I've just visited a brand that sells training kits online in North America. Its customers are schools and volunteer rescue clubs. It wants a folding quadcopter with a payload box and landing legs for practising a search and a small delivery.

**Volume:** 20,000 a year.

**Flight**
- It carries a 30 g medicine pack, up to 35 × 30 × 10 mm, which is unpacked by hand after landing.
- It hovers for 20 minutes on a charge.
- Full thrust should be twice the loaded weight, because learners fly in gusts.
- It holds position by itself outdoors and in a sports hall.
- The pilot sees live video from level to straight down, and gets obstacle warnings ahead and to 50 degrees on each side.
- The box also houses a 915 MHz locating beacon, fed by the aircraft.

**Size and mass**
- Ready to fly without payload: under 550 g.
- Open, with blades turning: at most 500 mm in length and width.
- Folded, with box and legs on: within 270 × 240 × 140 mm, the carton they already stock.

**Use and care**
- Dry weather, 0 to 35 °C.
- The battery charges from an ordinary 5 V USB-C supply and must pass UN 38.3 for shipping.
- One press on the aircraft cuts all power.
- The packed carton must survive a 1 m drop. Most of their returns on similar goods are broken arms, blades and legs, so a customer must be able to change a blade or the legs with hand tools.
- Schools want to redraw the box and legs for their own lessons and make them in the school workshop.

**The maker** is a plastics moulder with its own assembly benches. Its tools take two side slides at most, and final assembly is by hand.

---

**1. What the brief asks of the rotors**

I size for 485 g plus 30 g of payload, which weighs 5.05 N. Each rotor then lifts 1.26 N in hover. Twice the weight takes 2 × 5.05/4 = 2.53 N a rotor. Full thrust is 2.6 N, and that load sizes the arms and hinges.

**2. Folding arms, because the carton is smaller than the discs**

Fixed arms with rigid rotors inside 270 × 240 mm leave room for discs of 120 mm at most. Folding arms allow 166 mm. For a given lift, hover power rises as the disc diameter falls. I allow 70 W with 166 mm discs, so 120 mm would need about 70 × 166/120 = 97 W. The pack would last 16 minutes, so that layout loses.

The motors stand 270 mm apart across and 216 mm along. With 83 mm from rotor axis to blade tip, the aircraft measures 436 × 382 mm open.

On one level the folded arms would collide, so the front pair sits 23.5 mm above the rear pair. The rear arms fold forward first, and their rotors go under the nose with 1 mm above the screw heads. The front arms then fold back beside the box.

**3. Motor and battery**

- **Motor:** a bought 1806 outrunner of 1,700 rpm/V gives 5.6 mN m per ampere. Hover needs about 15.5 mN m at 7,300 rpm, or 3.1 A with the no-load current. Thrust and torque rise with the square of speed, so the peak is 32 mN m at 10,500 rpm and 6 A. The driver limits at 6.3 A.
- **Voltage:** two cells and a 2,000 rpm/V winding would stop at 2.2 N a rotor, 1.74 times the weight, and less on a low pack. So there are three cells. The peak takes 6.2 V of back EMF, 2.6 V in winding and driver, and 1.6 V in pack and main switch. That is 10.4 V, or 3.5 V a cell, which a nearly empty pack still has.
- **Hover power:** four shafts take 0.0155 × 764 × 4 = 47 W. Motor losses are about 16 W, which leaves 7 W for drivers and electronics.
- **Cells:** three of 2,400 mAh in series hold 11.1 × 2.4 = 26.6 Wh, against 23.3 Wh for 20 minutes. Cells of 2,000 mAh would hold 22.2 Wh and fall short.
- **Current path:** four motors peak at 24 A. The cells give 36 A in bursts, and the fuse and blade connector are rated at 30 A.

The pack slides out at the tail behind a moulded latch, so it ships and charges apart from the aircraft. Its case is flame-retardant ABS. The cells have 1.9 mm above them to swell into.

**4. Hinges that carry lift and wires**

Lift on a front arm is 2.6 N × 107 mm = 278 N mm. Beside the knuckle that puts about 5 N/mm² on the arm, and ABS yields near 40. The two bearings are about 8 mm apart, so each takes some 35 N. The lower one is a spigot on the shell. The upper one is in an acetal bridge that ties both front hinges together across the nose. The rear arms use the deck in the same way, at about 30 N.

The rotor's reaction tries to fold the arm with 0.032 N m. A stainless leaf in a notch holds 0.13 N m. The notch lies slightly past the stop, so the leaf presses the arm onto it. A sideways knock of about 1.2 N at the motor overcomes the leaf and lets the arm fold.

The motor leads pass up the middle of the hinge, where folding twists them and doesn't stretch them. Keyways let the plug through.

Each rotor has two loose blades on shoulder screws. They swing aside for the carton, and one screw changes a blade.

**5. Seeing and holding position**

- **Obstacles:** one laser ranger on a turning head replaces several fixed ones. The head sweeps 60 degrees each way. A servo directly under it would block the cord, so the servo stands beside a hollow neck and drives it through 18 and 24 teeth. The 120 degree sweep takes 160 of the servo's 180 degrees.
- **Camera:** a second servo tilts it through 90 degrees. Its cradle hangs on four silicone balls, to ride at about 40 Hz against the rotors' 120 Hz.
- **Position:** a satellite receiver serves outdoors, and a downward flow camera serves in the hall. A barometer on the main board gives the height. The compass sits in the nose tip, away from the battery leads.

**6. Heat and power-off**

The main board lies above the battery. Air enters round the front arms, crosses the board and leaves through ten slots in each edge of the back, under the box. A latching button beneath the nose drives the main switch on the contact board.

**7. A box and legs that a school can remake**

Moulded parts would be quicker to make at 20,000 a year, but a school couldn't redraw them. Flat plywood, 2 and 3 mm thick, can be cut from a drawing on a small laser. It locates by tabs and is glued.

The payload lies under a strap on a shelf above the beacon board, with 12.2 mm up to the lid. The lid slides back 3.6 mm and lifts off. Magnets hold it closed.

The legs, two formers and a plate form one unit on four M2 screws. The formers lie against the belly, so landing loads go mainly into the shell and not into the box.

**8. Making**

- **Shells, deck, arms, covers, pedestal, sensor and camera housings:** ABS, injection moulded, with about 1 degree of draft. Shell walls are 1.3 mm. No tool needs more than two slides.
- **Lenses and sensor window:** moulded polycarbonate.
- **Bridge and scan wheel:** moulded acetal, for running surfaces.
- **Blades and pinion:** moulded nylon.
- **Dampers:** moulded silicone.
- **Detent leaves:** stamped stainless 301. **Blade screws:** cold headed.
- **Box and legs:** laser-cut plywood, painted.
- **Boards:** FR4.
- **Bought:** motors, servos, cells, sensor modules, connectors, magnets and the other screws.

**9. Wiring, assembly and service**

Three 24 AWG wires run inside each arm to a locking plug. Two 18 AWG leads join contact board and main board. Cords to the upper shell have slack, so it can be held up while they are plugged in.

1. Build each arm with its motor, leads, lamp and cover.
2. Fit button, camera, contact board, belly cover, video board and compass to the lower shell.
3. Set in the arms and leaves, then screw on bridge and deck.
4. Fit the main board and plug in the leads.
5. Plug in the finished upper shell and close it from below.
6. Slide in the battery.
7. Tape on the box, plug in its supply, then screw on the legs.
8. Fit lid and blades.

To open the shells for repair, take off the pack and the legs, unplug the box's supply and undo four screws from below. The box's two supply leads cross the tail and are pushed aside to change the pack.

**10. Check against the brief**

- **Payload, 30 g and 35 × 30 × 10 mm:** fits as drawn. The strap leaves 41 mm across and 11.2 mm of height, or 10.2 mm where it overlaps itself. Plywood's thickness can vary by that last 0.2 mm, so the box walls have to be drawn higher.
- **Hover, 20 minutes:** 26.6 Wh / 70 W = 22.8 minutes to empty. To be tested.
- **Thrust, twice the loaded weight:** 4 × 2.6/5.05 = 2.06, until the pack falls below 10.4 V. To be tested, with the motors' heat at full thrust.
- **Mass under 550 g:** the working figure is 450 g, and adding up the pieces gives nearer 485 g. To be weighed.
- **Open size:** met, 436 × 382 mm against 500 mm.
- **Folded size:** met, about 239 × 215 × 126 mm with the blades swung outward, against 270 × 240 × 140 mm.
- **Camera and obstacle angles:** met, 90 degrees from level to straight down, and 60 degrees each side against 50.
- **Holding position, video and beacon:** provided for, to be tested. The barometer is one of the main board's chips, which aren't drawn.
- **USB-C charging and one-press power-off:** provided for. The pack takes 5 V at 3 A and charges its cells with 12.6 V at 1 A, and the main switch cuts the pack from the drives and all else. These circuits aren't drawn yet, and both functions have to be tried on built boards.
- **0 to 35 °C:** to be tested. I estimate the main board at 38 K above the outside air. The aircraft isn't rainproof.
- **UN 38.3:** to be tested.
- **1 m drop:** missed. The carton is 14 mm higher than the aircraft, which leaves 7 mm above and below, so stopping it takes about 0.485 × 9.81 × 1/0.007 = 680 N, and standing on its legs it would break them. Before release the carton needs an insert that carries the shell and the motor ends of the arms and keeps the legs free. Its shape and cushioning have to be worked out, and proved by drops on every side. The model doesn't have this insert yet.
- **Changing blades and legs:** met, one screw a blade and four for the legs.
- **School-made box and legs:** met, every piece to be cut is flat plywood of 2 or 3 mm, and the longest is about 161 mm.

Weak spots still open:
- A rear arm's open stop begins to yield at an estimated 13 N on the motor. Its rib and web in the lower shell must be thickened before release.
- A rear leg breaks at an estimated 23 N at its tip. I have to ask the buyer how hard a landing it should survive, and deepen the leg to suit.
- The box and legs take 23 plywood pieces, which is a lot of cutting and gluing at this volume: 460,000 pieces a year. Who cuts them, and the bench time for gluing, remain to be settled with the maker.

design.py (build123d, millimetres) builds the pieces and their assembly, and ends with product, the parts list, where each made piece names the folder of its shop programs. Its other words: bodies: what moves as one, the first standing still; joins: how the copies of a body hold; joints: a tree, each at 0 in the pose drawn; after: joints that move first; holds_by: the pair that keeps a setting, or hand, or load; stops: copies that meet at the end of a range; couples: gears, screws, belts and cables; cables: drawn only; order: each copy with the way it comes from, and how far; show: about six seconds of the product at work; comes_out: pulls right out; in_place: wound, tied or threaded where it sits; limbs: a latch, tab or flap that bends as part of its piece; yearly: how many are made in a year; spec: the ratings, loads, sizes and flows of such a product; drives: what moves each axis; tools: tool points with their payload; balances: it walks, flies, swims or balances. Part 1 of 4:

FILE: design.py
"""Folding quadcopter with a rescue box: x to the right, y to the nose, z up, the leg tips on z = 0."""
import math
from functools import cache

from build123d import *


# ---------------------------------------------------------------- mouldings and screws
WALL = 1.3  # shells
THIN = 1.2  # deck and small mouldings
DRAFT = 1.0
RIB_DRAFT = 0.6
SCREW_D, SCREW_L = 1.7, 5  # thread-forming
PILOT_D, PASS_D, BOSS_D = 1.35, 1.9, 3.8
PILOT_DEPTH = 4.6
WELL_D = 3.8  # room for a screw's head and the driver
SERVO_SCREW, SERVO_PILOT, SERVO_PASS = (1.4, 4), 1.1, 1.6
PLAY = 0.2  # between a moulded hole and what turns or sits in it

# ---------------------------------------------------------------- axes
MOTOR_X, MOTOR_Y = 135, 108
FRONT_HINGE, REAR_HINGE = (36, 67), (30.5, -56)
FRONT_Z, REAR_Z = 78, 54.5  # undersides of the arms
FRONT_FOLD, REAR_FOLD = 107, 114  # until the arms lie along the body
FRONT_L = math.dist(FRONT_HINGE, (MOTOR_X, MOTOR_Y))
REAR_L = math.dist(REAR_HINGE, (MOTOR_X, -MOTOR_Y))
FRONT_A = math.degrees(math.atan2(MOTOR_Y - FRONT_HINGE[1], MOTOR_X - FRONT_HINGE[0]))
REAR_A = math.degrees(math.atan2(-MOTOR_Y - REAR_HINGE[1], MOTOR_X - REAR_HINGE[0]))
SCAN_Y, SCAN_POSE, SCAN_SWEEP = 79, 38, 60
TILT_Y, TILT_Z, TILT = 92, 57.5, 90

# ---------------------------------------------------------------- body
BODY_HALF, TAIL_Y, CHIN_Y = 22, -75, 70
BELLY_Z, BACK_Z = 42.5, 91
BELLY_R, BACK_R = 4.5, 7
SEAM_Z, TRAY_Z = 66.3, 77.8  # the seam lies low at the tail and high at the nose
SEAM_RISE = (8, 20)
TRAY_T = 1.4
FLOOR_Z = BELLY_Z + WALL
TAIL_SLOPE, TAIL_PANEL, TAIL_BOW = ((TAIL_Y, 79), (-68, BACK_Z)), (16.5, 13.5), 1.2  # the panel's half width below and above; the tail bulges in plan
SHOULDER = [(18, -73.6, 0), (35.5, -67.5, 4), (38, -62, 8), (38, -46, 6), (18, -37, 0)]  # x, y, corner radius
SHOULDER_Z, SHOULDER_R = (51, 73.6), 1.5
# y, half width, top of the brows, depth of the valleys beside them, top of the crown
NOSE = [(22, 20.5, 88, 0, 89), (30, 30, 90.5, 0.2, 91.5), (38, 37.5, 93.5, 0.6, 95), (50, 42.5, 97.5, 2, 99.5), (66, 44, 100.3, 3, 102),
        (82, 43.8, 101, 3.2, 102.5), (95, 42.8, 99.8, 2.6, 100.5), (104, 40, 96, 1.4, 97), (112, 33.5, 88.5, 0.3, 89.5)]
NOSE_Y = 110
EYE = [(30.5, 81, 2.5), (38, 81, 2), (37.6, 91, 6), (32.5, 99.5, 5), (23.8, 101.5, 1.5), (25.5, 91, 9)]
EYE_SEAM, STATUS_Y = 0.45, 51
NOSE_SCREW, TAIL_SCREW, DECK_SCREW = (19.5, 102.5), (13, -65), (16.3, 47.5)
COLUMN_TOP, TAIL_WELL = 87, 10
VENT, VENT_AT, VENT_PITCH, VENTS = (6, 2.5), (16.5, -24), 4.5, 10  # a row in each edge of the back, under the box

# ---------------------------------------------------------------- hinges
KNUCKLE_R, KNUCKLE_BORE, KNUCKLE_ROOF = 7, 10.4, 2
JOURNAL_D, JOURNAL_BORE, JOURNAL_H = 7.6, 4.6, 2.4
CAP_SCREW = (-8, 12.3)  # from the hinge
SEAT_WALL = (-11.4, -10.1)
STOP_POST, SPIGOT_H, BRIDGE_Y = (5.2, 7.7), 1, (74.8, 86)  # the post: along and across the open front arm
BRIDGE_T = SPIGOT_H + THIN
REAR_JAMB, JAMB_TOP, JAMB_TIE = (4.5, 8.8), 64, (5, 8)  # along the open rear arm: the jamb's ends, and where its tie meets it
GRIP_BORE, GRIP_H, GRIP_Z = 3.1, 1.9, {"front": 9.4, "rear": 10.3}
KEYWAY, JOURNAL_KEYWAY, BEARING_KEYWAY = 2.5, 4.7, 5.7  # width, and reach from the hinge: with its keyway each bore passes the motor's plug
NOTCH_DEPTH, NOTCH_R, NOTCH_FLANK = 0.45, 2.6, 32  # the leaf's nose sinks so deep, and bears on the flank at this angle while the arm is on its stop
LEAF_L, LEAF_H, LEAF_T, LEAF_PLAY = 20.6, 7.5, 0.35, 0.1  # free on its two rests: 27 N at most, and 0.13 N m on the arm against 0.032 from its rotor
LEAF_R, LEAF_ANGLE, LEAF_FLAT, LEAF_PRELOAD, LEAF_REST = 1.4, 40, 0.4, 0.3, 9.35
LEAF_ROCK = 0.4  # between its ends and their keepers: they rock forward 0.2
LEAF_NOSE = (2 * LEAF_R + LEAF_T) * (1 - math.cos(math.radians(LEAF_ANGLE))) + LEAF_FLAT * math.sin(math.radians(LEAF_ANGLE))
LEAF_FOOT = (2 * LEAF_R + LEAF_T) * math.sin(math.radians(LEAF_ANGLE)) + LEAF_FLAT * math.cos(math.radians(LEAF_ANGLE))
LEAF_BACK = KNUCKLE_R - NOTCH_DEPTH - LEAF_PRELOAD + LEAF_NOSE + LEAF_T
NOTCH_SLACK = NOTCH_R - LEAF_R - LEAF_T
NOTCH_AT = KNUCKLE_R - NOTCH_DEPTH + LEAF_R + LEAF_T + NOTCH_SLACK * math.cos(math.radians(NOTCH_FLANK))
NOTCH_LEAD = math.degrees((NOTCH_SLACK * math.sin(math.radians(NOTCH_FLANK)) + LEAF_PLAY) / NOTCH_AT)  # past each stop, so that the leaf presses the arm onto it

# ---------------------------------------------------------------- arms: x from the hinge, z from the underside
COVER_T = 1.6
ARM_WALL, ROOT_WALL, ROOT_L = 1.6, 2.7, (13, 21)  # the side walls thicken toward the knuckle
POD_SCREW = (6.7, 6.7)  # from the motor: two more screws take a knock on the front foot
POD_R, POD_RECESS, POD_FLOOR, POD_RIM = 12.3, 10.9, 1.4, 2.5
ARM_EDGE_R = 1.5
# top: the beam's side view (x, z, corner radius); flare: where its sides open into the pod
FRONT = dict(length=FRONT_L, half=5.3, knuckle=9, seat=10, drop=0, turn=-FRONT_FOLD, angle=FRONT_A, flare=(17, 9.4),
             top=[(0, 8.7, 0), (11, 8.7, 3), (16.5, 13.1, 3), (FRONT_L - 17, 10.1, 20), (FRONT_L - 4, 12.3, 0)])
REAR = dict(length=REAR_L, half=6, knuckle=11.5, seat=3.5, drop=3, turn=REAR_FOLD, angle=REAR_A, flare=(16, 9.4),
            top=[(0, 11.3, 0), (REAR_L - 20.5, 11.3, 7), (REAR_L - 13.2, 5.6, 5), (REAR_L - 4, 5.6, 0)])
ARMS = {"front": FRONT, "rear": REAR}
DROP = (24, 13)  # from the motor: where the rear arm's underside steps down
COVER_START, COVER_SCREWS, LAMP_AT = 8.4, (24, 30), 46  # from the hinge; from hinge and motor; from the motor
CUP_D, CUP_H = 5.9, 2.8
FOOT_AT, FOOT_L, FOOT_D = 3, 26, (10, 7)
LENS_L, LENS_W, LAMP_BOARD, LAMP_Z = 9, 3, (14, 6, 0.8), 3.8

# ---------------------------------------------------------------- motors and blades
BELL_D, BELL_Z, MOTOR_H, BELL_TOP = 21, 2.9, 12, 1.2
STATOR_D, STATOR_Z, STATOR_H, TEETH, POLES = 17.8, 3.8, 6, 9, 12
BASE_D, BASE_T, MOUNT_R, MOTOR_VENT = 19, 2.6, 6, 3.6  # 3 x M2 on a 12 mm circle
SHAFT_D, BEARING_D, BEARING_H, BEARING_Z = 2, 5, 2.5, (0.8, 7.3)
PIVOT_R, PIVOT_D, PAD_H = 7, 3, 1.7
EYE_D, EYE_T, END_PLAY = 7.2, 2.2, 0.15
BLADE_SCREW = dict(head_d=4.6, head_h=1.3, socket=1.5, socket_depth=0.9, thread=2, length=2.7)
BLADE_Z = MOTOR_H + PAD_H + (EYE_T + END_PLAY) / 2
# from the pivot, leading edge, trailing edge, pitch angle, thickness, thickness of the edges
BLADE = [(1.8, 2.6, -2.6, 0, 2, 1.7), (7, 4, -4.2, 6, 1.9, 1), (14, 7.3, -7.6, 19, 1.7, 0.6), (24, 8.6, -10, 21, 1.5, 0.6), (38, 8.2, -10.3, 15, 1.3, 0.6),
         (52, 7, -9, 12, 1.1, 0.6), (66, 5.2, -6.6, 9.5, 1, 0.6), (73, 3.8, -4.9, 8.5, 0.9, 0.6), (76, 2, -3.6, 8, 0.8, 0.6)]
BLADE_SWING = (-138, 137)  # back until it meets the bell, forward until it meets the other blade
# side, arm, heading of the bell, swing of its two blades, hand (1 turns anticlockwise from above)
ROTORS = {"front right": (1, "front", 93, (-32, 48), 1), "front left": (-1, "front", 80, (-66, -67), -1),
          "rear right": (1, "rear", 110, (-93, -99), -1), "rear left": (-1, "rear", 152, (-13, -98), 1)}

# ---------------------------------------------------------------- battery and deck
PACK_HALF, PACK_Y, PACK_Z, PACK_R = 18.7, (TAIL_Y + 0.6, 37.5), (FLOOR_Z + 0.1, 67.2), 3.2
PACK_WALL, PACK_FACE_Z, BAY_PLAY = 1.1, 70.5, 0.35
PACK_LEAD, TOP_LEAD = (1.3, 2.5), 0.6  # chamfers that lead the pack into its bay: depth and length at its sides and floor, depth on lid and deck
CELL, CELL_Y, TERRACE = (34, 86, 6.4), -13, (3, 0.5)  # three cells leave 1.9 under the lid, a tenth of their height, to swell into; the sealed end
TONGUE_W, TONGUE_Y, TONGUE_LEG, TONGUE_BAR, TONGUE_GAP = 20.8, (-71.6, -57.9), 5.4, 6.4, 1.1  # 7 N on its bar frees the pack
BARB_X, BARB_Y, BARB_H, LATCH_LIFT = (7.6, 10.2), (-70.6, -67.2), 1.1, 7
FINGER_HALF, FINGER_Y, PULL_LIP = 7.2, -59, (6.6, 1.4, 2.2)  # notch in the belly; the lip's half width, thickness, and reach under the belly
PACK_BOARD, PACK_BOARD_Y, CHARGE_Y, PLUG_Z = (34, 20.8, 1), 31.8, -57.6, 62.5
USB, CHARGE_LAMP_X = (8.94, 3.26, 6.8), 6.9  # USB Type-C receptacle
CHARGE_LEADS, CHARGE_Z, CHARGE_HOLE = {"plus": 15.6, "upper middle": 13.8, "lower middle": -13.8, "minus": -15.6}, 64.7, 0.7  # x of each lead, along the cells' edges
CONTACT_BOARD, CONTACT_Y, CONTACT_TAB = (40, 23.4, 1.2), 43, (10, 2.9)  # its tab carries the box's socket down through the floor
DECK_Z, DECK_Y = 67.5, (TAIL_Y + 1.85, 51.5)
DECK_TOP = DECK_Z + THIN
MAIN_BOARD, MAIN_Y, MAIN_Z, MAIN_HOLES = (36, 80, 1.2), -4, 72.4, (15, 28)
GPS_Y, GPS_Z, GPS_SCREW_X = 40, 84.5, 13.5
VIDEO_Y, VIDEO_Z, VIDEO_SCREW_X = 90, 82.5, 6.5
HATCH_Y, HATCH, HATCH_WINDOW, HATCH_SCREW_X, FLOW_LENS_D = 59.5, (35, 15), (21, 11), 14, 6
RADIO_ANTENNA, RADIO_Y = (7, 24, 0.5), -52
COMPASS_Y, COMPASS_Z, COMPASS_SCREW_X = 103, 85.5, 12.5  # in the tip of the nose, 50 mm from the battery's leads
BUTTON_AT, BUTTON_BODY, BUTTON_THREAD, BUTTON_NUT = (-24, 92), (9.5, 9), (7, 0.75, 4.5), (9, 1.8)  # M7 x 0.75 panel bush
TAP_PLUG, TAP_X, TAP_Z, TAP_ORIGIN = (7.9, 9.6, 5.5), -8, 44.8, 1.5  # JST PH, side entry, mated; its middle lies ahead of its footprint's
PLUG_HOLE = 5.8  # passes a JST SH plug of four pins

# ---------------------------------------------------------------- sensor head
HEAD, HEAD_Z, HEAD_R, WINDOW_L, DIMPLE_D = (27, 34, 18), 107.5, 4, 7, 1.4
HOOD_SEAM = (4, 0.5, 0.2)  # across its back: height, width and depth
PEDESTAL_HALF, PEDESTAL_Y, PEDESTAL_Z = 12.5, (55.5, 90), (92.5, 105, 107)  # underside, top, rim
PEDESTAL_SCREW = (16.5, 80)
NECK_D, NECK_BORE, NECK_FLAT, NECK_END, NECK_CLIP = 8, (PLUG_HOLE, 4.4), 3.4, 1.4, (11, 0.3)  # the oval bore passes the ranger's plug
MODULE, WHEEL_TEETH, PINION_TEETH, GEAR_Z, GEAR_H = 0.5, 24, 18, 98.6, 3
SERVO, SERVO_END, SERVO_HOLES, SERVO_TAB = (18, 8.4, 15), 4.8, (-7.2, 15.6), 3  # case; output from its end; tabs below its top
SPLINE_D, SPLINE_FLATS, SPLINE_H = 4, 3, 3.2
PINION_X = -sum(SERVO_HOLES) / 2
PINION_Y = SCAN_Y - math.sqrt((MODULE * (WHEEL_TEETH + PINION_TEETH) / 2) ** 2 - PINION_X ** 2)
HOOD_SCREW, RANGER, RANGER_Y, RANGER_SCREW = (8.6, -11), (19, 6, 10), 6, (7, 0.2, 5.4)

# ---------------------------------------------------------------- camera
CAMERA, CAMERA_R, CAMERA_LENS_D = (21, 15, 15), 3, 8
CRADLE_Z, CRADLE_Y, CHEEK_X, CHEEK_T = 70.4, (73, 107), 10.9, 1.4
DAMPER_AT = [(x, y) for x in (16, -6) for y in (82, 96)]  # round the centre of what hangs on them, which the servo draws to the right
DAMPER_NECK, DAMPER_BORE, DAMPER_SEAT, DAMPER_BALL, DAMPER_WALL, DAMPER_STEP = 4.2, 3, 5.4, 10, 0.55, 0.5
CRADLE_EAR = 4.3  # round the right pair
PIVOT_PIN, LEAD_HOLE_Y, SERVO_LEAD = (2, 5), 77.5, (19, 74.5)

# ---------------------------------------------------------------- box, saddle and legs
PLY, LEG_T, TAPE_T, SLOT_PLAY = 2, 3, 1, 0.2
BASE_HALF, BASE_Y, BASE_Z = 32, (-74, 27), BACK_Z + TAPE_T
BOX_Y, BOX_H, BOX_HALF, BOX_LEAN = (-71.5, 24.5), 20, 26.5, 7  # BOX_HALF: inside, at the floor
BOX_Z = BASE_Z + PLY
LID_HALF = 31.3
WIRE_HOLE_Z, ANTENNA_AT, ANTENNA_END_Y = 102, (-25, 107), -57
GROMMET, ANTENNA = (3, 4.4, 1.5), (7, 6, 2.5)  # hole, head and bore; diameter and length of the cap, and depth of its slot
TAP_GROMMET = (4.8, 7, 5.4, 3.9, 1.9)  # hole, inner flange, outer lip, and the slot for two leads
WALL_TAB, CHEEK_TABS, TAB_L = 13, (-52, 4), 10
SADDLE_X, FORMER_Y, FORMER_Z = 22.3, (-31, 3), 31
SADDLE_PLATE, SADDLE_SCREW, SADDLE_PITCH, NUT, NUT_Z = (60, 41), (2, 16), 17, (10, 4, 2), 41  # four M2 screws, at 0.06 N m, into long nuts in the cheeks
LEG_ROOT, LEG_LEAN, LEG_TAB = (25, 46), 35, (6, 12.5)
LEDGE_W, MAGNET, MAGNET_Y = 16, (5, 2), 1
HOOK_X, HOOK_Y, HOOK_H, LID_SLIDE = 18, (-2, 2.8, 6.2), 2.8, 3.6  # back, throat and tip of a hook, from the middle of its ledge
SHELF_Y, SHELF_H, SHELF_TABS = -50, 5.8, (-40, 10)  # the payload's floor: its rear edge, and its height above the base
STRAP, STRAP_X, STRAP_Y = (10, 1), 21, -14
TAPE, TAPE_R, TAPE_Y = (26, 30), 2, (-46, 0)
BEACON_BOARD, BEACON_Y = (44, 48, 1.2), -23
# y and distance down the slope, with corner radius; the tip is added
FRONT_LEG = dict(tip_y=90, above=[(-37, 1, 2), (10, 1, 8), (48, 29, 60)], below=[(42, 39, 60), (10, 26, 40), (-37, 18, 2)])
REAR_LEG = dict(tip_y=-104, above=[(56, 1, 1.5), (-35, 1, 8), (-67, 24, 60)], below=[(-58, 30, 60), (-35, 19, 30), (5, 18, 30), (41, 29, 2)])


# ================================================================ features that many pieces share
ADD, CUT, COMMON = Mode.ADD, Mode.SUBTRACT, Mode.INTERSECT
ON_FLOOR = (Align.CENTER, Align.CENTER, Align.MIN)


def slope(degrees):
    return math.tan(math.radians(degrees))


def both(*solids):
    """Solids of the right side with their twins on the left."""
    return [*solids, *(s.mirror(Plane.YZ) for s in solids)]


def rectangle(x0, y0, x1, y1, r=0):
    return [(x0, y0, r), (x1, y0, r), (x1, y1, r), (x0, y1, r)]


def symmetric(half):
    """A whole outline from its right half."""
    return [*half, *((-x, y, r) for x, y, r in reversed(half))]


def inset(corners, by):
    """An outline of corners (x, y, radius) moved inward."""
    points = [Vector(x, y) for x, y, _ in corners]
    hand = math.copysign(1, sum(a.cross(b).Z for a, b in zip(points, points[1:] + points[:1])))
    moved = []
    for k, (p, (_, _, r)) in enumerate(zip(points, corners)):
        a, b = (p - points[k - 1]).normalized(), (points[(k + 1) % len(points)] - p).normalized()
        q = p + Vector(-(a + b).Y, (a + b).X) * (hand * by / (1 + a.dot(b)))
        moved.append((q.X, q.Y, r and max(r - by * math.copysign(1, hand * a.cross(b).Z), 0.2)))
    return moved


def outline(corners, plane=Plane.XY):
    """A closed wire of lines and corner arcs."""
    points, turns = [Vector(x, y) for x, y, _ in corners], []
    for k, (p, (_, _, r)) in enumerate(zip(points, corners)):
        a, b = (points[k - 1] - p).normalized(), (points[(k + 1) % len(points)] - p).normalized()
        half = math.acos(a.dot(b)) / 2
        turns.append([p + a * (r / math.tan(half)), p + (a + b).normalized() * (r / math.sin(half) - r), p + b * (r / math.tan(half))] if r else [p])
    edges = []
    for turn, following in zip(turns, turns[1:] + turns[:1]):
        edges += [Edge.make_three_point_arc(*turn)] if len(turn) == 3 else []
        edges.append(Edge.make_line(turn[-1], following[0]))
    return plane.location * Wire(edges)


def profile(corners, plane=Plane.XY):
    return Face(outline(corners, plane))


def slab(corners, start, end, plane=Plane.XY):
    """An outline drawn straight along its plane's normal."""
    return Solid.extrude(profile(corners, plane.offset(start)), plane.z_dir * (end - start))


def drafted(corners, root, tip, draft=DRAFT, edge=0, plane=Plane.XY):
    """An outline at height root that narrows toward tip, where its edge may be rounded."""
    solid = Solid.make_loft([outline(corners, plane.offset(root)), outline(inset(corners, abs(tip - root) * slope(draft)), plane.offset(tip))], ruled=True)
    return solid.fillet(edge, solid.faces().sort_by(Axis(plane.origin, plane.z_dir * (tip - root)))[-1].edges()) if edge else solid


def rib(x0, y0, x1, y1, root, tip):
    """A drafted rib that has these sizes at its tip."""
    return drafted(inset(rectangle(x0, y0, x1, y1), -abs(tip - root) * slope(RIB_DRAFT)), root, tip, RIB_DRAFT)


def peg(x, y, root, tip, d, draft=RIB_DRAFT, plane=Plane.XY):
    """A boss, or a core pin, of diameter d at its tip."""
    base = Plane(plane.from_local_coords((x, y, root)), x_dir=plane.x_dir, z_dir=plane.z_dir * (tip - root))
    height = abs(tip - root)
    return Solid.make_cone(d / 2 + height * slope(draft), d / 2, height, base) if draft else Solid.make_cylinder(d / 2, height, base)


def rod(x, y, start, end, d, plane=Plane.XY):
    return peg(x, y, start, end, d, 0, plane)


def pilot(x, y, mouth, way, depth=PILOT_DEPTH, d=PILOT_D):
    """The cored hole for a thread-forming screw."""
    return rod(x, y, mouth, mouth + way * depth, d)


def faired(rows, count):
    """Rows at even steps of their first value, on a curve that never overshoots the given ones."""
    steps = [b[0] - a[0] for a, b in zip(rows, rows[1:])]
    rates = [[(v - u) / h for u, v in zip(a, b)] for a, b, h in zip(rows, rows[1:], steps)]
    slopes = [rates[0], *([2 * p * q / (p + q) if p * q > 0 else 0 for p, q in zip(a, b)] for a, b in zip(rates, rates[1:])), rates[-1]]
    out = []
    for i in range(count):
        s = rows[0][0] + i * sum(steps) / (count - 1)
        k = max(j for j in range(len(steps)) if rows[j][0] <= s)
        t, h = (s - rows[k][0]) / steps[k], steps[k]
        out.append([(1 + 2 * t) * (1 - t) ** 2 * a + t * (1 - t) ** 2 * h * p + t * t * (3 - 2 * t) * b + t * t * (t - 1) * h * q
                    for a, b, p, q in zip(rows[k], rows[k + 1], slopes[k], slopes[k + 1])])
    return out


FROM_SIDE = Plane.YZ  # (y, z), normal +x
FROM_BEHIND = Plane.XZ  # (x, z), normal -y
FAR = 160


# ================================================================ the body's skin; by = how far inside it
def nose_points(half, brow, valley, crown):
    """Half a section of the nose, from under the seam to the middle of the crown."""
    h = brow - TRAY_Z
    return [Vector(x, z) for x, z in [
        (half + 0.12, TRAY_Z - 3), (half - 0.012 * h, TRAY_Z + 0.22 * h), (half - 0.035 * h, TRAY_Z + 0.48 * h), (0.95 * half, TRAY_Z + 0.72 * h), (0.86 * half, TRAY_Z + 0.91 * h),
        (0.74 * half, brow), (0.63 * half, brow - 0.4 * valley + 0.04 * (crown - brow)), (0.53 * half, brow - valley + 0.1 * (crown - brow)),
        (0.42 * half, (brow - valley + crown) / 2), (0.29 * half, crown - 0.2 * (crown - brow)), (0.14 * half, crown - 0.04), (0, crown)]]


@cache
def nose_loft(by=0.0):
    rows = faired(NOSE, 19)
    grid = [nose_points(*row[1:]) for row in rows]
    widest = grid[len(grid) // 2]
    steps = [(b - a).length for a, b in zip(widest, widest[1:])]
    steps += steps[::-1]
    run = [sum(steps[:k]) for k in range(len(steps) + 1)]
    wires = []
    for i, (row, points) in enumerate(zip(rows, grid)):
        before, after, right = max(i - 1, 0), min(i + 1, len(rows) - 1), []
        for j, p in enumerate(points):
            along = Vector(0, 1) if j == 0 else Vector(-1, 0) if j == len(points) - 1 else (p - points[j - 1]).normalized() + (points[j + 1] - p).normalized()
            inward = Vector(-along.Y, along.X).normalized()
            rise = (grid[after][j] - grid[before][j]).dot(inward) / (rows[after][0] - rows[before][0])
            q = p + inward * (by * math.hypot(1, rise))
            right.append(Vector(q.X, row[0], q.Y - by * (j == 0)))
        whole = right + [Vector(-p.X, p.Y, p.Z) for p in right[-2::-1]]
        wires.append(Wire([Edge.make_spline(whole, parameters=run), Edge.make_line(whole[-1], whole[0])]))
    return Solid.make_loft(wires)


def ends(front, root, tip, by):
    """Closes the body at the tail, with bevelled corners, and at y = front."""
    plan = symmetric([(BODY_HALF - 1.5, TAIL_Y, 0), (60, TAIL_Y + 40, 0), (60, front, 0)])
    return drafted(inset(plan, by - 4 * slope(DRAFT)), root - math.copysign(4, tip - root), tip)


def waist(z_far, radius, front, by):
    """The back (above the seam) or the belly (below it), widest at the seam."""
    way = math.copysign(1, z_far - SEAM_Z)
    past = SEAM_Z - way * (14 + 2 * by)
    half = lambda z: BODY_HALF - way * (z - SEAM_Z) * slope(DRAFT)
    return slab(inset(symmetric([(half(past), past, 0), (half(z_far), z_far, radius)]), by), -front, -TAIL_Y + 5, FROM_BEHIND)


def shoulders(z_far, by):
    way = math.copysign(1, z_far - SEAM_Z)
    solid = drafted(inset(SHOULDER, by), SEAM_Z - way * (1 + by), z_far - way * by)
    rim = solid.faces().sort_by(Axis.Z)[-1 if way > 0 else 0].edges()
    return both(solid if by else solid.fillet(SHOULDER_R, [e for e in rim if e.center().X > BODY_HALF]))


@cache
def upper_skin(by=0.0):
    (y0, z0), (y1, z1) = TAIL_SLOPE
    tail = inset([(y0 - (y1 - y0), z0 - (z1 - z0), 0), (y1 + (y1 - y0), z1 + (z1 - z0), 0), (y0 - 20, z1 + 20, 0)], -by)
    with BuildPart() as skin:
        add(waist(BACK_Z, BACK_R, 42 - 2 * by, by))
        add(slab(tail, -40, 40, FROM_SIDE), mode=CUT)
        add(ends(60, SEAM_Z, 110, by), mode=COMMON)
        add(nose_loft(by) & ends(NOSE_Y, TRAY_Z - 3 - by, 110, by))
        add(shoulders(SHOULDER_Z[1], by))
    return skin.part.solid()


@cache
def lower_skin(by=0.0):
    with BuildPart() as skin:
        add(waist(BELLY_Z, BELLY_R, CHIN_Y + 5, by))
        add(ends(CHIN_Y, TRAY_Z + 2 * by, 35, by), mode=COMMON)
        add(shoulders(SHOULDER_Z[0], by))
    return skin.part.solid()


def seam(side, shift=0.0):
    """All that lies above (1) or below (-1) the seam between the shells."""
    line = [(-FAR, SEAM_Z + shift), (SEAM_RISE[0], SEAM_Z + shift), (SEAM_RISE[1], TRAY_Z + shift), (FAR, TRAY_Z + shift), (FAR, side * FAR), (-FAR, side * FAR)]
    return slab([(y, z, 0) for y, z in line], -FAR, FAR, FROM_SIDE)


def swing(hinge, arm, gap, reach):
    """The plan of what a right arm sweeps from open to folded."""
    first, last = sorted((arm["angle"], arm["angle"] + arm["turn"]))
    half, centre, middle = arm["half"] + gap, Vector(*hinge), (first + last) / 2
    ray = lambda angle, length: Vector(length, 0).rotate(Axis.Z, angle)
    points = [centre - ray(middle, half / math.sin(math.radians(last - middle))), centre + ray(first, reach) + ray(first - 90, half),
              centre + ray(middle, 1.6 * reach), centre + ray(last, reach) + ray(last + 90, half)]
    return [(p.X, p.Y, 0) for p in points]


def front_notches():
    """Openings in the nose for the front arms, low over the knuckle and high where the folded beam passes."""
    low, high = FRONT_Z + FRONT["knuckle"] + 0.4, FRONT_Z + max(z for _, z, _ in FRONT["top"]) + 1
    section = [(0, TRAY_Z - 6, 0), (90, TRAY_Z - 6, 0), (90, high, 0), (16.5, high, 0), (9.5, low, 0), (0, low, 0)]
    ceiling = Pos(*FRONT_HINGE) * Rot(0, 0, 150) * Solid.revolve(profile(section, FROM_BEHIND), 360, Axis.Z)
    return both((drafted(swing(FRONT_HINGE, FRONT, 2, 44), TRAY_Z - 5, high + 1) & ceiling).solid())


def rear_notches():
    """Openings in the shoulders; their two edges stop the rear arms."""
    return both(drafted(swing(REAR_HINGE, REAR, 0.03 + 15 * slope(DRAFT), 24), REAR_Z + 14.8, REAR_Z - 0.2))


def back_vents():
    """The air that comes in round the front arms passes over the main board and leaves by these slots."""
    (length, width), (x, y) = VENT, VENT_AT
    slot = drafted(rectangle(x - length / 2, y - width / 2, x + length / 2, y + width / 2, 0.8), BACK_Z - BACK_R, BACK_Z + 0.5)
    return both(*[place * slot for place in GridLocations(0, VENT_PITCH, 1, VENTS)])


def bay_mouth(side):
    """The opening for the battery in the upper (1) or lower (-1) shell."""
    half = PACK_HALF + BAY_PLAY
    far, radius = (PACK_FACE_Z + BAY_PLAY, 0.6) if side > 0 else (FLOOR_Z, PACK_R)
    near = SEAM_Z - side * 3
    return slab(symmetric([(half + abs(near - far) * slope(RIB_DRAFT), near, 0), (half, far, radius)]), -TAIL_Y - 3.5, -TAIL_Y + 8, FROM_BEHIND)


def tail_bow(half, face, root, tip):
    """The bulge on a rear face at y = face: an arc in plan."""
    radius = half ** 2 / (2 * TAIL_BOW)
    arc = peg(0, face - TAIL_BOW + radius, root, tip, 2 * radius, DRAFT).rotate(Axis((0, face - TAIL_BOW + radius, 0), (0, 0, 1)), 90)
    return (arc & drafted(rectangle(-half, face - 5, half, face + 0.7), root, tip)).solid()


def pedestal_plan(by=0.0):
    return inset(rectangle(-PEDESTAL_HALF, PEDESTAL_Y[0], PEDESTAL_HALF, PEDESTAL_Y[1], 2), by)


# ================================================================ body
def hinge_seat(hinge, floor, underside, cap, wall_root, spigot=0):
    """Journal, back wall, rests and keepers for the detent leaf, and two screw bosses of a right hinge: what is added, and what is cored."""
    x, y = hinge
    rim, bx, (w0, w1) = underside + COVER_T, x + CAP_SCREW[0], SEAT_WALL
    solid = [peg(x, y, floor - 0.5, rim - 0.05, KNUCKLE_BORE + 2.2),
             Solid.revolve(profile([(0, rim - 1, 0), (KNUCKLE_BORE / 2 - PLAY / 2, rim - 1, 0), (KNUCKLE_BORE / 2 - PLAY / 2, rim + 1.5, 0), (KNUCKLE_BORE / 2 - 0.4, rim + 1.9, 0), (0, rim + 1.9, 0)], FROM_BEHIND), 360, Axis.Z).moved(Pos(x, y)),
             rib(x + w0 + 0.15, y - CAP_SCREW[1] - 1, x + w1 - 0.1, y + CAP_SCREW[1] + 1, wall_root, cap)]
    cored = [peg(x, y, rim + 3, floor, KNUCKLE_BORE - 2.6)]
    for s in (1, -1):
        by, ry, keeper = y + s * CAP_SCREW[1], y + s * LEAF_REST, (y + s * (LEAF_L / 2 - 0.8), y + s * (CAP_SCREW[1] - 0.9))
        solid += [peg(bx, by, floor - 0.5, cap + spigot, BOSS_D - 0.2), rib(x + w0 + 0.6, by - 0.9, bx, by + 0.9, floor - 0.5, cap),
                  rib(x + w0 + 0.6, ry - 0.45, x - LEAF_BACK - 0.08, ry + 0.45, floor - 0.5, cap),
                  rib(x + w0 + 0.6, ry - 0.45, x - LEAF_BACK + 1, ry + 0.45, floor - 0.5, cap - LEAF_H - 0.3),
                  rib(x - LEAF_BACK + LEAF_T + LEAF_ROCK, min(keeper), x - LEAF_BACK + LEAF_T + LEAF_ROCK + 0.9, max(keeper), floor - 0.5, cap)]
        cored.append(pilot(bx, by, cap + spigot, -1, 7))
    return solid, cored


def screw_well(x, y, mouth, top, by=0.0):
    """A hollow column that a screw goes up through."""
    return peg(x, y, mouth, top - by, WELL_D + 2 * (THIN - 0.1 - by))


def well_holes(x, y, mouth, top):
    return [peg(x, y, mouth - 1, top - THIN, WELL_D), rod(x, y, top - THIN - 0.1, top + 0.1, PASS_D)]


CAP_Z = FRONT_Z + FRONT["knuckle"] + PLAY
POST_AT = tuple(Vector(*FRONT_HINGE) + Vector(*STOP_POST).rotate(Axis.Z, FRONT_A))[:2]
BRIDGE_SCREWS = [*((FRONT_HINGE[0] + CAP_SCREW[0], FRONT_HINGE[1] + s * CAP_SCREW[1]) for s in (1, -1)), POST_AT]


def front_jambs():
    """The buttressed stops of the right front arm, open and folded; the bridge ties the post of the open one to the hinge."""
    root, top, gap, (u, v) = TRAY_Z - 0.5, FRONT_Z + FRONT["knuckle"], FRONT["half"] + 0.14, STOP_POST
    opened, folded = (Pos(*FRONT_HINGE) * Rot(0, 0, FRONT_A + turn) for turn in (0, -FRONT_FOLD))
    return [opened * rib(5.4, gap, 9.1, v + 0.6, root, top), opened * rib(7.4, v, 8.8, 17, root, top - 0.4), peg(*POST_AT, root, CAP_Z + SPIGOT_H, BOSS_D - 0.2),
            opened * drafted([(u - 0.5, v - 0.5, 0), (u + 0.5, v + 0.5, 0), (-2.5, 14.8, 0), (-3.2, 13.6, 0)], root, top - 0.4, RIB_DRAFT),
            folded * rib(11.5, -gap - 1.2, 30, -gap, root, top), *(folded * rib(x, -gap - 8.5, x + 1.2, -gap - 0.6, root, top - 0.4) for x in (22, 28.3))]


def rear_jambs():
    """The stop of the open right rear arm: a rib squares off the opening's edge, and a web under the knuckle ties it to the journal."""
    root, side, (inner, outer) = SHOULDER_Z[0] + WALL - 0.5, -REAR["half"], JAMB_TIE
    opened = Pos(*REAR_HINGE) * Rot(0, 0, REAR_A)
    jamb = opened * rib(REAR_JAMB[0], side - WALL - 0.1, REAR_JAMB[1], side + 0.2, root, JAMB_TOP)
    tie = [(u + run, side - run, 0) for u, run in ((inner, -1.7), (outer, -3.2), (outer, 0.7), (inner, 0.7))]
    return [(jamb - rear_notches()[0]).solid(), opened * drafted(tie, root, REAR_Z + COVER_T - 0.3, RIB_DRAFT)]


DECK_BOSS_Z = DECK_Z - 4


@cache
def make_upper_shell():
    mid = upper_skin(WALL / 2)
    with BuildPart() as shell:
        add(upper_skin())
        add(upper_skin(WALL), mode=CUT)
        add(seam(-1), mode=CUT)
        # bosses for the shell's own screws, the pedestal and the satellite receiver
        hung = [(*NOSE_SCREW, COLUMN_TOP), (*TAIL_SCREW, DECK_TOP + TAIL_WELL), (*PEDESTAL_SCREW, PEDESTAL_Z[0] + THIN), (GPS_SCREW_X, GPS_Y, GPS_Z + 1)]
        add(both(*[(peg(x, y, 106, z, BOSS_D - 0.3) & mid).solid() for x, y, z in hung]))
        add(both(*[pilot(x, y, z, 1, depth) for (x, y, z), depth in zip(hung, (6, 8, PILOT_DEPTH, 6.5))]), mode=CUT)
        add([*front_notches(), *back_vents(), bay_mouth(1)], mode=CUT)
        # windows for the eyes, the pedestal and the status lamp
        add([*both(slab(EYE, 88, 110)), slab(pedestal_plan(-0.15), 96, 110), slab(rectangle(-1.1, STATUS_Y - 2.6, 1.1, STATUS_Y + 2.6), 95, 110)], mode=CUT)
        # the tail bulges above the battery, and a raised panel narrows up its slope
        (y0, z0), (y1, z1), (wide, narrow) = *TAIL_SLOPE, TAIL_PANEL
        add(tail_bow(PACK_HALF, TAIL_Y + 0.25, PACK_FACE_Z + BAY_PLAY, z0 - 0.2))
        side_view = [(y0 + 1, z0 - 0.5, 0), (y0 + 0.1, z0 - 0.5, 0), (y0 + 0.2, z0 + 2.2, 0), (y1 - 1.3, z1 - 0.3, 0), (y1 + 0.4, z1 - 0.3, 0), (y0 + 1, z0 + 0.7, 0)]
        add(slab(side_view, -wide, wide, FROM_SIDE) & slab(symmetric([(wide, z0 - 1, 0), (narrow, z1, 0)]), -y1 - 2, -y0 + 2, FROM_BEHIND))
    return shell.part


@cache
def make_lower_shell():
    tray_z = TRAY_Z - TRAY_T
    rear_seat, rear_cored = hinge_seat(REAR_HINGE, SHOULDER_Z[0] + WALL, REAR_Z, DECK_Z, FLOOR_Z - 0.5)
    front_seat, front_cored = hinge_seat(FRONT_HINGE, TRAY_Z, FRONT_Z, CAP_Z, TRAY_Z - 0.5, SPIGOT_H)
    with BuildPart() as shell:
        add(lower_skin())
        add(seam(1), mode=CUT)
        add((nose_loft() & ends(NOSE_Y, TRAY_Z - 3, 110, 0)) & slab(rectangle(-FAR, -FAR, FAR, FAR), tray_z, TRAY_Z))
        add(lower_skin(WALL), mode=CUT)
        add(rear_notches(), mode=CUT)
        add(both(*rear_jambs()))
        inside = (lower_skin(WALL / 2) - seam(1)).fuse(slab(rectangle(-40, -70.9, 40, -40), SEAM_Z - 0.1, DECK_Z + 1), slab(rectangle(-20.4, -71, 20.4, 60), SEAM_Z - 0.1, DECK_Z + 1))
        # guide ribs for the battery, stays for the contact board, screw wells for the deck
        guides = [rib(PACK_HALF + BAY_PLAY + 0.25, y - 0.45, BODY_HALF, y + 0.45, BELLY_Z, DECK_Z) for y in (-28, -4, 26)]
        guides.append(rib(16.5, CONTACT_Y - 1.25, BODY_HALF, CONTACT_Y - 0.35, BELLY_Z, DECK_Z))
        hatch_boss = peg(HATCH_SCREW_X, HATCH_Y, FLOOR_Z - 0.5, BELLY_Z + 5.6, BOSS_D)
        add(both(*[s for part in [*rear_seat, *guides] for s in (part & inside).solids()], hatch_boss, screw_well(*DECK_SCREW, FLOOR_Z - 0.5, DECK_BOSS_Z)))
        # front hinges, screw wells for the upper shell, posts for the video board and the compass, and a lip inside the nose
        add(both(*front_seat, *front_jambs(), screw_well(*NOSE_SCREW, TRAY_Z - 0.5, COLUMN_TOP), peg(VIDEO_SCREW_X, VIDEO_Y, TRAY_Z - 0.5, VIDEO_Z, BOSS_D),
                 peg(COMPASS_SCREW_X, COMPASS_Y, TRAY_Z - 0.5, COMPASS_Z, BOSS_D - 0.2)))
        add(rib(-24, NOSE_Y - WALL - 1.4, 24, NOSE_Y - WALL - 0.4, TRAY_Z - 0.5, TRAY_Z + 1.6))
        add(both(*rear_cored, *front_cored, pilot(*POST_AT, CAP_Z + SPIGOT_H, -1, 5), *well_holes(*DECK_SCREW, BELLY_Z, DECK_BOSS_Z), *well_holes(*NOSE_SCREW, tray_z, COLUMN_TOP),
                 pilot(HATCH_SCREW_X, HATCH_Y, BELLY_Z, 1), pilot(VIDEO_SCREW_X, VIDEO_Y, VIDEO_Z, -1), pilot(COMPASS_SCREW_X, COMPASS_Y, COMPASS_Z, -1, 7)), mode=CUT)
        add(bay_mouth(-1), mode=CUT)
        # floor: hatch, way for the box's socket, catches and finger notch of the battery, driver holes and vents
        with BuildSketch(Plane.XY.offset(BELLY_Z - 1)):
            with Locations((0, HATCH_Y)):
                RectangleRounded(*HATCH_WINDOW, 1.5)
            with Locations((TAP_X, CONTACT_Y - PLAY)):
                Rectangle(CONTACT_TAB[0] + 2 * PLAY, CONTACT_BOARD[2] + 2 * PLAY, align=(Align.CENTER, Align.MIN))
                RectangleRounded(TAP_PLUG[0] + 2 * PLAY, CONTACT_BOARD[2] + TAP_PLUG[2] + 2 * PLAY, 0.2, align=(Align.CENTER, Align.MIN))
            with Locations((0, BARB_Y[0] - 0.15)):
                Rectangle(2 * BARB_X[1] + 0.8, BARB_Y[1] - BARB_Y[0] + 0.35, align=(Align.CENTER, Align.MIN))
            with Locations((0, TAIL_Y)):
                RectangleRounded(2 * FINGER_HALF, 2 * (FINGER_Y - TAIL_Y), 4)
            with Locations((TAIL_SCREW[0], TAIL_SCREW[1]), (-TAIL_SCREW[0], TAIL_SCREW[1])):
                Circle(WELL_D / 2 + 0.2)
            with Locations((0, -42), (0, 22)), GridLocations(4.5, 0, 6, 1):
                SlotOverall(16, 1.8, rotation=90)
        extrude(amount=WALL + 1, mode=CUT)
        # tray: holes for the dampers, the camera's and the servo's leads and the power button
        with BuildSketch(Plane.XY.offset(tray_z)):
            with Locations(*DAMPER_AT):
                Circle(DAMPER_NECK / 2)
            with Locations((0, LEAD_HOLE_Y), SERVO_LEAD):
                Circle(PLUG_HOLE / 2)
            with Locations(BUTTON_AT):
                Circle((BUTTON_THREAD[0] + PLAY) / 2)
        extrude(amount=TRAY_T, mode=CUT)
    return shell.part


@cache
def make_right_eye():
    """A smoked lens, flush with the brow, with a flange that is glued under the shell."""
    with BuildPart() as lens:
        add(nose_loft() & slab(inset(EYE, EYE_SEAM), 80, 110))
        add(nose_loft(WALL + 0.03) & slab(inset(EYE, -1.1), 81, 110))
        add(nose_loft(WALL + 1.15), mode=CUT)
    return lens.part


def make_left_eye():
    return mirror(make_right_eye(), Plane.YZ)


def bearing_bore(x, y, way, start, end):
    """The upper bearing of an arm; its keyway points along y, where the journal doesn't press."""
    low, high = sorted((y, y + way * BEARING_KEYWAY))
    return rod(x, y, start, end, JOURNAL_D + PLAY) + slab(rectangle(x - KEYWAY / 2, low, x + KEYWAY / 2, high, 0.2), start, end)


def make_deck():
    """Roof of the battery bay: it carries the main board and the upper bearings of the rear arms."""
    half, (x, y), clear = BODY_HALF - WALL - 0.3, REAR_HINGE, WALL + 0.3
    ear = [(half, -71.1, 0), *inset(SHOULDER, clear)[1:4], (half, -39.8, 0)]
    posts = [(MAIN_HOLES[0], MAIN_Y + s * MAIN_HOLES[1]) for s in (1, -1)]
    with BuildPart() as deck:
        add(slab(symmetric([(17, DECK_Y[0], 0), *ear, (half, DECK_Y[1], 2)]), DECK_Z, DECK_TOP))
        add(both(rod(x, y, DECK_Z + 0.5, REAR_Z + REAR["knuckle"] + PLAY, JOURNAL_D + 2.8), peg(*DECK_SCREW, DECK_Z + 0.5, DECK_BOSS_Z, BOSS_D),
                 *[peg(*p, DECK_TOP - 0.5, MAIN_Z, BOSS_D) for p in posts]))
        add(both(screw_well(*TAIL_SCREW, DECK_TOP - 0.5, DECK_TOP + TAIL_WELL)))
        add(both(bearing_bore(x, y, -1, 60, 75), *[rod(x + CAP_SCREW[0], y + s * CAP_SCREW[1], 60, 75, PASS_D) for s in (1, -1)],
                 rod(*DECK_SCREW, 60, 75, PILOT_D), *[rod(*p, 60, 75, PILOT_D) for p in posts], *well_holes(*TAIL_SCREW, DECK_Z, DECK_TOP + TAIL_WELL)), mode=CUT)
        add(slab([(DECK_Y[0], DECK_Z, 0), (DECK_Y[0] + PACK_LEAD[1], DECK_Z, 0), (DECK_Y[0], DECK_Z + TOP_LEAD, 0)], -BODY_HALF, BODY_HALF, FROM_SIDE), mode=CUT)  # lead-in for the battery
        # windows save weight and let air round the board; the notch passes the leads of the chin
        with BuildSketch(Plane.XY.offset(DECK_Z)):
            with Locations((0, MAIN_Y)), GridLocations(0, 24, 1, 3):
                RectangleRounded(20, 18, 3)
            with Locations((0, DECK_Y[1])):
                RectangleRounded(24, 2 * (DECK_Y[1] - CONTACT_Y - 0.8), 2)
        extrude(amount=THIN, mode=CUT)
    return deck.part


def make_hinge_bridge():
    """Upper bearings of both front arms; with the tray below it is the spar between them. Six bosses enter its pockets."""
    (x, y), (bx, by), (back, front) = FRONT_HINGE, BRIDGE_SCREWS[1], BRIDGE_Y
    half = [(bx - 5, back, 3), (bx - 3, by - 3, 2), (bx + 3, by - 3, 2), (bx + 4, y - 5.8, 2), (x + 5.2, y - 5.8, 4), (x + 5.2, POST_AT[1] + 2, 3), (bx + 4, front, 4)]
    with BuildPart() as bridge:
        add(drafted(symmetric(half), 0, BRIDGE_T))
        add(both(bearing_bore(x, y, 1, 0, BRIDGE_T), *[rod(*p, 0, BRIDGE_T, PASS_D) for p in BRIDGE_SCREWS],
                 *[peg(*p, 0, SPIGOT_H, BOSS_D, 3) for p in BRIDGE_SCREWS]), mode=CUT)
    return bridge.part


def make_lead_grommet():
    """Split, to go round the leads. It sits in an arm's hollow journal and grips the leads, so that they twist only above it."""
    with BuildPart() as grommet:
        Cylinder(JOURNAL_BORE / 2 + 0.2, GRIP_H, align=ON_FLOOR)
        Hole(GRIP_BORE / 2)
        Box(JOURNAL_BORE, 0.2, GRIP_H, align=(Align.MIN, Align.CENTER, Align.MIN), mode=CUT)
    return grommet.part


def make_detent_leaf():
    """Its back lies on x = 0; the nose drops into the knuckle's notches."""
    radius = LEAF_R + LEAF_T / 2
    with BuildPart() as leaf:
        with BuildSketch():
            with BuildLine():
                run = Line((LEAF_T / 2, -LEAF_L / 2), (LEAF_T / 2, -LEAF_FOOT))
                for turn in (-LEAF_ANGLE, 2 * LEAF_ANGLE):
                    bend = JernArc(run @ 1, run % 1, radius, turn)
                    run = Line(bend @ 1, bend @ 1 + (bend % 1) * LEAF_FLAT)
                bend = JernArc(run @ 1, run % 1, radius, -LEAF_ANGLE)
                Line(bend @ 1, (LEAF_T / 2, LEAF_L / 2))
            trace(line_width=LEAF_T)
        extrude(amount=LEAF_H, dir=(0, 0, 1))
    return leaf.part


def make_belly_cover():
    """Vented hatch under the chin with the seat of the downward camera."""
    with BuildPart() as cover:
        add(drafted(rectangle(-HATCH[0] / 2, -HATCH[1] / 2, HATCH[0] / 2, HATCH[1] / 2, 3), 0, -THIN, edge=0.5))
        with BuildSketch():
            RectangleRounded(HATCH_WINDOW[0] - 0.3, HATCH_WINDOW[1] - 0.3, 1.5)
            RectangleRounded(HATCH_WINDOW[0] - 2.3, HATCH_WINDOW[1] - 2.3, 0.5, mode=CUT)
        extrude(amount=2)
        with BuildSketch():
            Circle((FLOW_LENS_D + PLAY) / 2)
            with GridLocations(2 * HATCH_SCREW_X, 0, 2, 1):
                Circle(PASS_D / 2)
            with GridLocations(14, 0, 2, 1):
                SlotOverall(7, 2.6, rotation=90)
        extrude(amount=-THIN, mode=CUT)
    return cover.part


# ================================================================ arms
@cache
def arm_beam(name, by=0.0):
    """The beam from knuckle to pod: its plan, drafted, under its side view."""
    arm = ARMS[name]
    length, half, (flare_at, flare_half), under = arm["length"], arm["half"], arm["flare"], -6 - by
    side = [(1 - by, half, 0), (length - flare_at, half, 14), (length - 6, flare_half, 0)]
    plan = inset([*((x, -y, r) for x, y, r in side), *side[::-1]], by - (COVER_T - under) * slope(DRAFT))
    view = inset([(-5, -20, 0), (-5, arm["top"][0][1], 0), *arm["top"][1:], (length - 4, -20, 0)], by)
    beam = (drafted(plan, under, 20) & slab(view, -20, 20, FROM_BEHIND)).solid()
    if by:
        return (beam & drafted(rectangle(-5, -20, length - POD_R, 20), -20, 20)).solid()
    return beam.fillet(ARM_EDGE_R, [e for e in beam.edges() if min(v.Z for v in e.vertices()) > 0 and abs(e.center().Y) > 1])


def arm_underside(name, z):
    """All that lies below a line z above the arm's underside."""
    arm = ARMS[name]
    step = [(arm["length"] - DROP[0], z, 8 + z), (arm["length"] - DROP[1], z - arm["drop"], 10 - z)] if arm["drop"] else []
    return slab([(-40, z, 0), *step, (FAR, z - arm["drop"], 0), (FAR, -60, 0), (-40, -60, 0)], -40, 40, FROM_BEHIND)


def pod(name, by=0.0):
    arm = ARMS[name]
    rim = arm["seat"] + POD_RIM
    return peg(arm["length"], 0, -7 - by, rim, 2 * POD_R - 0.3, DRAFT) if not by else peg(arm["length"], 0, -7 - by, arm["seat"] - by * POD_FLOOR / THIN, 2 * (POD_R - by) - 0.2, DRAFT)


def knuckle(name, by=0.0):
    top = ARMS[name]["knuckle"]
    return peg(0, 0, -7 - by, top - by, 2 * (KNUCKLE_R - by) - 0.1, RIB_DRAFT)


def lead_window(name):
    """The way for the motor's leads and their plug through the floor of its pod."""
    arm, half = ARMS[name], [(-10.6, 2.6), (-9.4, 5), (-5.6, 5)]
    return drafted([(arm["length"] + x, s * y, 0) for s in (1, -1) for x, y in half[::s]], -8, arm["seat"] + 0.6)

def lead_passage(name):
    """It opens the channel into the room under the motor."""
    arm = ARMS[name]
    return drafted(rectangle(arm["length"] - 18, -3.5, arm["length"] - 9, 3.5), -8.5, arm["seat"] - POD_FLOOR - 0.1)


def cover_screws(name):
    return [COVER_SCREWS[0], ARMS[name]["length"] - COVER_SCREWS[1]]


def pod_screws(name):
    return [(FRONT_L + POD_SCREW[0], s * POD_SCREW[1]) for s in (1, -1) if name == "front"]


@cache
def right_arm(name):
    arm = ARMS[name]
    length, seat, top = arm["length"], arm["seat"], arm["knuckle"]
    with BuildPart() as part:
        add([arm_beam(name), knuckle(name), pod(name)])
        # hollow journal on the knuckle, with a lead-in
        r = JOURNAL_D / 2
        revolve(profile([(0, top - 1, 0), (r, top - 1, 0), (r, top + JOURNAL_H - 0.3, 0), (r - 0.3, top + JOURNAL_H, 0), (0, top + JOURNAL_H, 0)], FROM_BEHIND), Axis.Z)
        # channel, with bosses for the cover
        bosses = [peg(x, 0, 16, CUP_H, BOSS_D - 0.3) for x in cover_screws(name)]
        inner, (thick_to, thin_from) = arm["half"] - ROOT_WALL, ROOT_L
        cheeks = [drafted([(-3, s * inner, 0), (thick_to, s * inner, 0), (thin_from, s * (inner + 1.5), 0), (thin_from, s * 8, 0), (-3, s * 8, 0)], 16, -9, RIB_DRAFT) for s in (1, -1)]
        room = pod(name, THIN).cut(*[peg(*p, seat, COVER_T, BOSS_D - 0.3) for p in pod_screws(name)]).solid() if name == "front" else pod(name, THIN)
        add([arm_beam(name, ARM_WALL).cut(*bosses, *cheeks).solid(), room, peg(0, 0, -7, top - KNUCKLE_ROOF, KNUCKLE_BORE - 0.1, 0.5)], mode=CUT)
        add(lead_passage(name), mode=CUT)
        add([lead_window(name), rod(0, 0, 0, top + JOURNAL_H, JOURNAL_BORE), *[pilot(x, 0, CUP_H, 1) for x in cover_screws(name)],
             *[pilot(*p, COVER_T, 1) for p in pod_screws(name)]], mode=CUT)
        add(slab(rectangle(-JOURNAL_KEYWAY, -KEYWAY / 2, JOURNAL_KEYWAY, KEYWAY / 2, 0.5), top - 3, top + JOURNAL_H), mode=CUT)  # it ends inside the knuckle's ring
        # motor seat: 3 x M2 on a 12 mm circle
        add(peg(length, 0, seat + 6, seat, 2 * POD_RECESS, DRAFT), mode=CUT)
        with BuildSketch(Plane((length, 0, seat))):
            Circle(2.75)
            with PolarLocations(MOUNT_R, 3):
                Circle(1.1)
            with PolarLocations(MOUNT_R, 2, start_angle=-60, angular_range=240):
                Circle(MOTOR_VENT / 2)
        extrude(amount=-POD_FLOOR, mode=CUT)
        # detent notches, open and folded, with a lead-in for the leaf
        notch = peg(NOTCH_AT, 0, top + 1, 0, 2 * NOTCH_R - 0.1, 0.5).fuse(peg(NOTCH_AT, 0, top + 0.1, top - 0.8, 2 * NOTCH_R - 0.1, 25))
        past = math.copysign(NOTCH_LEAD, arm["turn"])
        add([Rot(0, 0, 180 - arm["angle"] - turn) * notch for turn in (-past, arm["turn"] + past)], mode=CUT)
        if name == "front":  # a ridge on the root
            add(drafted(rectangle(17.5, 1.2, 30, 3.6, 0.8), 12, 13.6, 8))
        else:  # the root's top lies a little lower, up to a slanted step
            add(slab([(8.5, -8, 0), (21, 8, 0), (8.5, 8, 0)], top - 0.5, top + 1), mode=CUT)
        add(arm_underside(name, COVER_T), mode=CUT)
    return part.part


def make_front_right_arm():
    return right_arm("front")


def make_front_left_arm():
    return mirror(right_arm("front"), Plane.XZ)


def make_rear_right_arm():
    return right_arm("rear")


def make_rear_left_arm():
    return mirror(right_arm("rear"), Plane.XZ)


def foot(by=0.0):
    x, (top, tip) = FRONT_L - FOOT_AT, FOOT_D
    solid = Solid.make_cone(top / 2 - by, tip / 2 - by, FOOT_L + 0.5 + 2 * bool(by) - by, Plane((x, 0, 0.5 + 2 * bool(by)), z_dir=(0, 0, -1)))
    return solid.fillet(max(1.6 - by, 0.4), solid.faces().sort_by(Axis.Z)[0].edges())


def cover_cups(name, by=0.0):
    return [peg(x, 0, 0.5 - by, CUP_H - by, CUP_D - 2 * by, 0) for x in cover_screws(name)]


@cache
def arm_cover(name):
    arm = ARMS[name]
    length, half = arm["length"], arm["half"]
    with BuildPart() as cover:
        add([arm_beam(name), pod(name)])
        add(arm_underside(name, COVER_T), mode=COMMON)
        add([arm_underside(name, 0), slab(rectangle(-20, -20, COVER_START, 20), -10, 10)], mode=CUT)
        # screw cups, and rails that centre the cover in the channel
        add(cover_cups(name))
        rail = half - ARM_WALL - 0.2
        add([slab(rectangle(COVER_SCREWS[0] + 5, s * rail, length - LAMP_AT - 9, s * (rail - 1)), 1, COVER_T + 1) for s in (1, -1)])
        with BuildSketch():
            with Locations(*[(x, 0) for x in cover_screws(name)]):
                Circle(WELL_D / 2)
        extrude(amount=CUP_H - THIN, mode=CUT)
        with BuildSketch():
            with Locations(*[(x, 0) for x in cover_screws(name)]):
                Circle(PASS_D / 2)
            with Locations((length - LAMP_AT, 0)):
                SlotOverall(LENS_L + PLAY, LENS_W + PLAY)
        extrude(amount=CUP_H, mode=CUT)
        # vents under the motor
        with BuildSketch(Plane((length, 0, -arm["drop"]))):
            with PolarLocations(8.5, 3 if name == "front" else 5, start_angle=-100, angular_range=200, endpoint=True):
                SlotOverall(5, 2.2, rotation=90)
        extrude(amount=COVER_T, mode=CUT)
        if name == "front":
            add(foot())
            add(foot(THIN), mode=CUT)
            add([hole for p in pod_screws(name) for hole in (rod(*p, 0, COVER_T - THIN, WELL_D), rod(*p, 0, COVER_T, PASS_D))], mode=CUT)
    return cover.part


def make_front_arm_cover():
    return arm_cover("front")


def make_rear_arm_cover():
    return arm_cover("rear")


def make_lamp_lens():
    """Clear plug in an arm cover; two pads hold the lamp board above it."""
    length, width, _ = LAMP_BOARD
    with BuildPart() as lens:
        with BuildSketch():
            SlotOverall(LENS_L, LENS_W)
        extrude(amount=COVER_T)
        with BuildSketch(Plane.XY.offset(COVER_T)):
            RectangleRounded(length, width, 1)
        extrude(amount=1)
        with BuildSketch(Plane.XY.offset(COVER_T)):
            with GridLocations(length - 1.2, 0, 2, 1):
                Rectangle(1.2, width - 2)
        extrude(amount=LAMP_Z - COVER_T)
    return lens.part


# ================================================================ blades
def blade_rows():
    return faired(BLADE, 26)


@cache
def make_blade_a():
    """Turns anticlockwise seen from above; the pivot is the origin. Flat underneath, thickest a third behind the leading edge."""
    sections = []
    for x, lead, trail, pitch, thick, land in blade_rows():
        point = lambda share, z: Vector(x, y := lead + share * (trail - lead), y * slope(pitch) + z)
        back = [point(share, land / 2 + hump * (thick - land) * (0.5 if x < EYE_D / 2 else 1)) for share, hump in ((0, 0), (0.15, 0.72), (0.36, 1), (0.68, 0.66), (1, 0))]
        under = [back[-1], point(1, -land / 2), point(0, -land / 2), back[0]]
        sections.append(Face(Wire([Edge.make_spline(back, parameters=[0, 0.15, 0.36, 0.68, 1]), *(Edge.make_line(a, b) for a, b in zip(under, under[1:]))])))
    with BuildPart() as blade:
        loft(sections)
        Cylinder(EYE_D / 2, EYE_T)
        Hole((PIVOT_D + END_PLAY) / 2)
    return blade.part


def make_blade_b():
    return mirror(make_blade_a(), Plane.XZ)


def blade_screw_profile(thread_d=BLADE_SCREW["thread"]):
    """Radius and height, from the tip to the top of the head; the shoulder bears at z = 0."""
    s, neck, r = BLADE_SCREW, EYE_T + END_PLAY, thread_d / 2
    return [(0, -s["length"]), (r - 0.2, -s["length"]), (r, -s["length"] + 0.2), (r, 0), (PIVOT_D / 2, 0), (PIVOT_D / 2, neck), (s["head_d"] / 2, neck),
            (s["head_d"] / 2, neck + s["head_h"] - 0.3), (s["head_d"] / 2 - 0.3, neck + s["head_h"]), (0, neck + s["head_h"])]


def make_blade_screw():
    with BuildPart() as screw:
        revolve(profile([(r, z, 0) for r, z in blade_screw_profile()], FROM_BEHIND), Axis.Z)
        with BuildSketch(screw.faces().sort_by(Axis.Z)[-1]):
            RegularPolygon(BLADE_SCREW["socket"] / 2, 6, major_radius=False)
        extrude(amount=-BLADE_SCREW["socket_depth"], mode=CUT)
    return screw.part


# ================================================================ motor, bought whole; z = 0 is its mounting face, the leads leave toward -x
TUBE_D, TOOTH_W, COIL_R, COIL_OVER, RING_T, AIR_GAP = 6.6, 1.4, (4.7, 7.8), 0.8, 0.5, 0.2


def make_motor_base():
    with BuildPart() as base:
        Cylinder(BASE_D / 2, BASE_T, align=ON_FLOOR)
        Cylinder(TUBE_D / 2, STATOR_Z + STATOR_H, align=ON_FLOOR)
        add([rod(0, 0, 0, BEARING_Z[0] + BEARING_H, BEARING_D), rod(0, 0, BEARING_Z[1], MOTOR_H, BEARING_D), rod(0, 0, 0, MOTOR_H, BEARING_D - 1)], mode=CUT)
        with BuildSketch():
            with PolarLocations(MOUNT_R, 3):
                Circle(1)
            with PolarLocations(MOUNT_R, 2, start_angle=-60, angular_range=240):
                Circle(MOTOR_VENT / 2)
            with Locations((-BASE_D / 2, 0)):
                RectangleRounded(7, 5, 1)
        extrude(amount=BASE_T, mode=CUT)
    return base.part
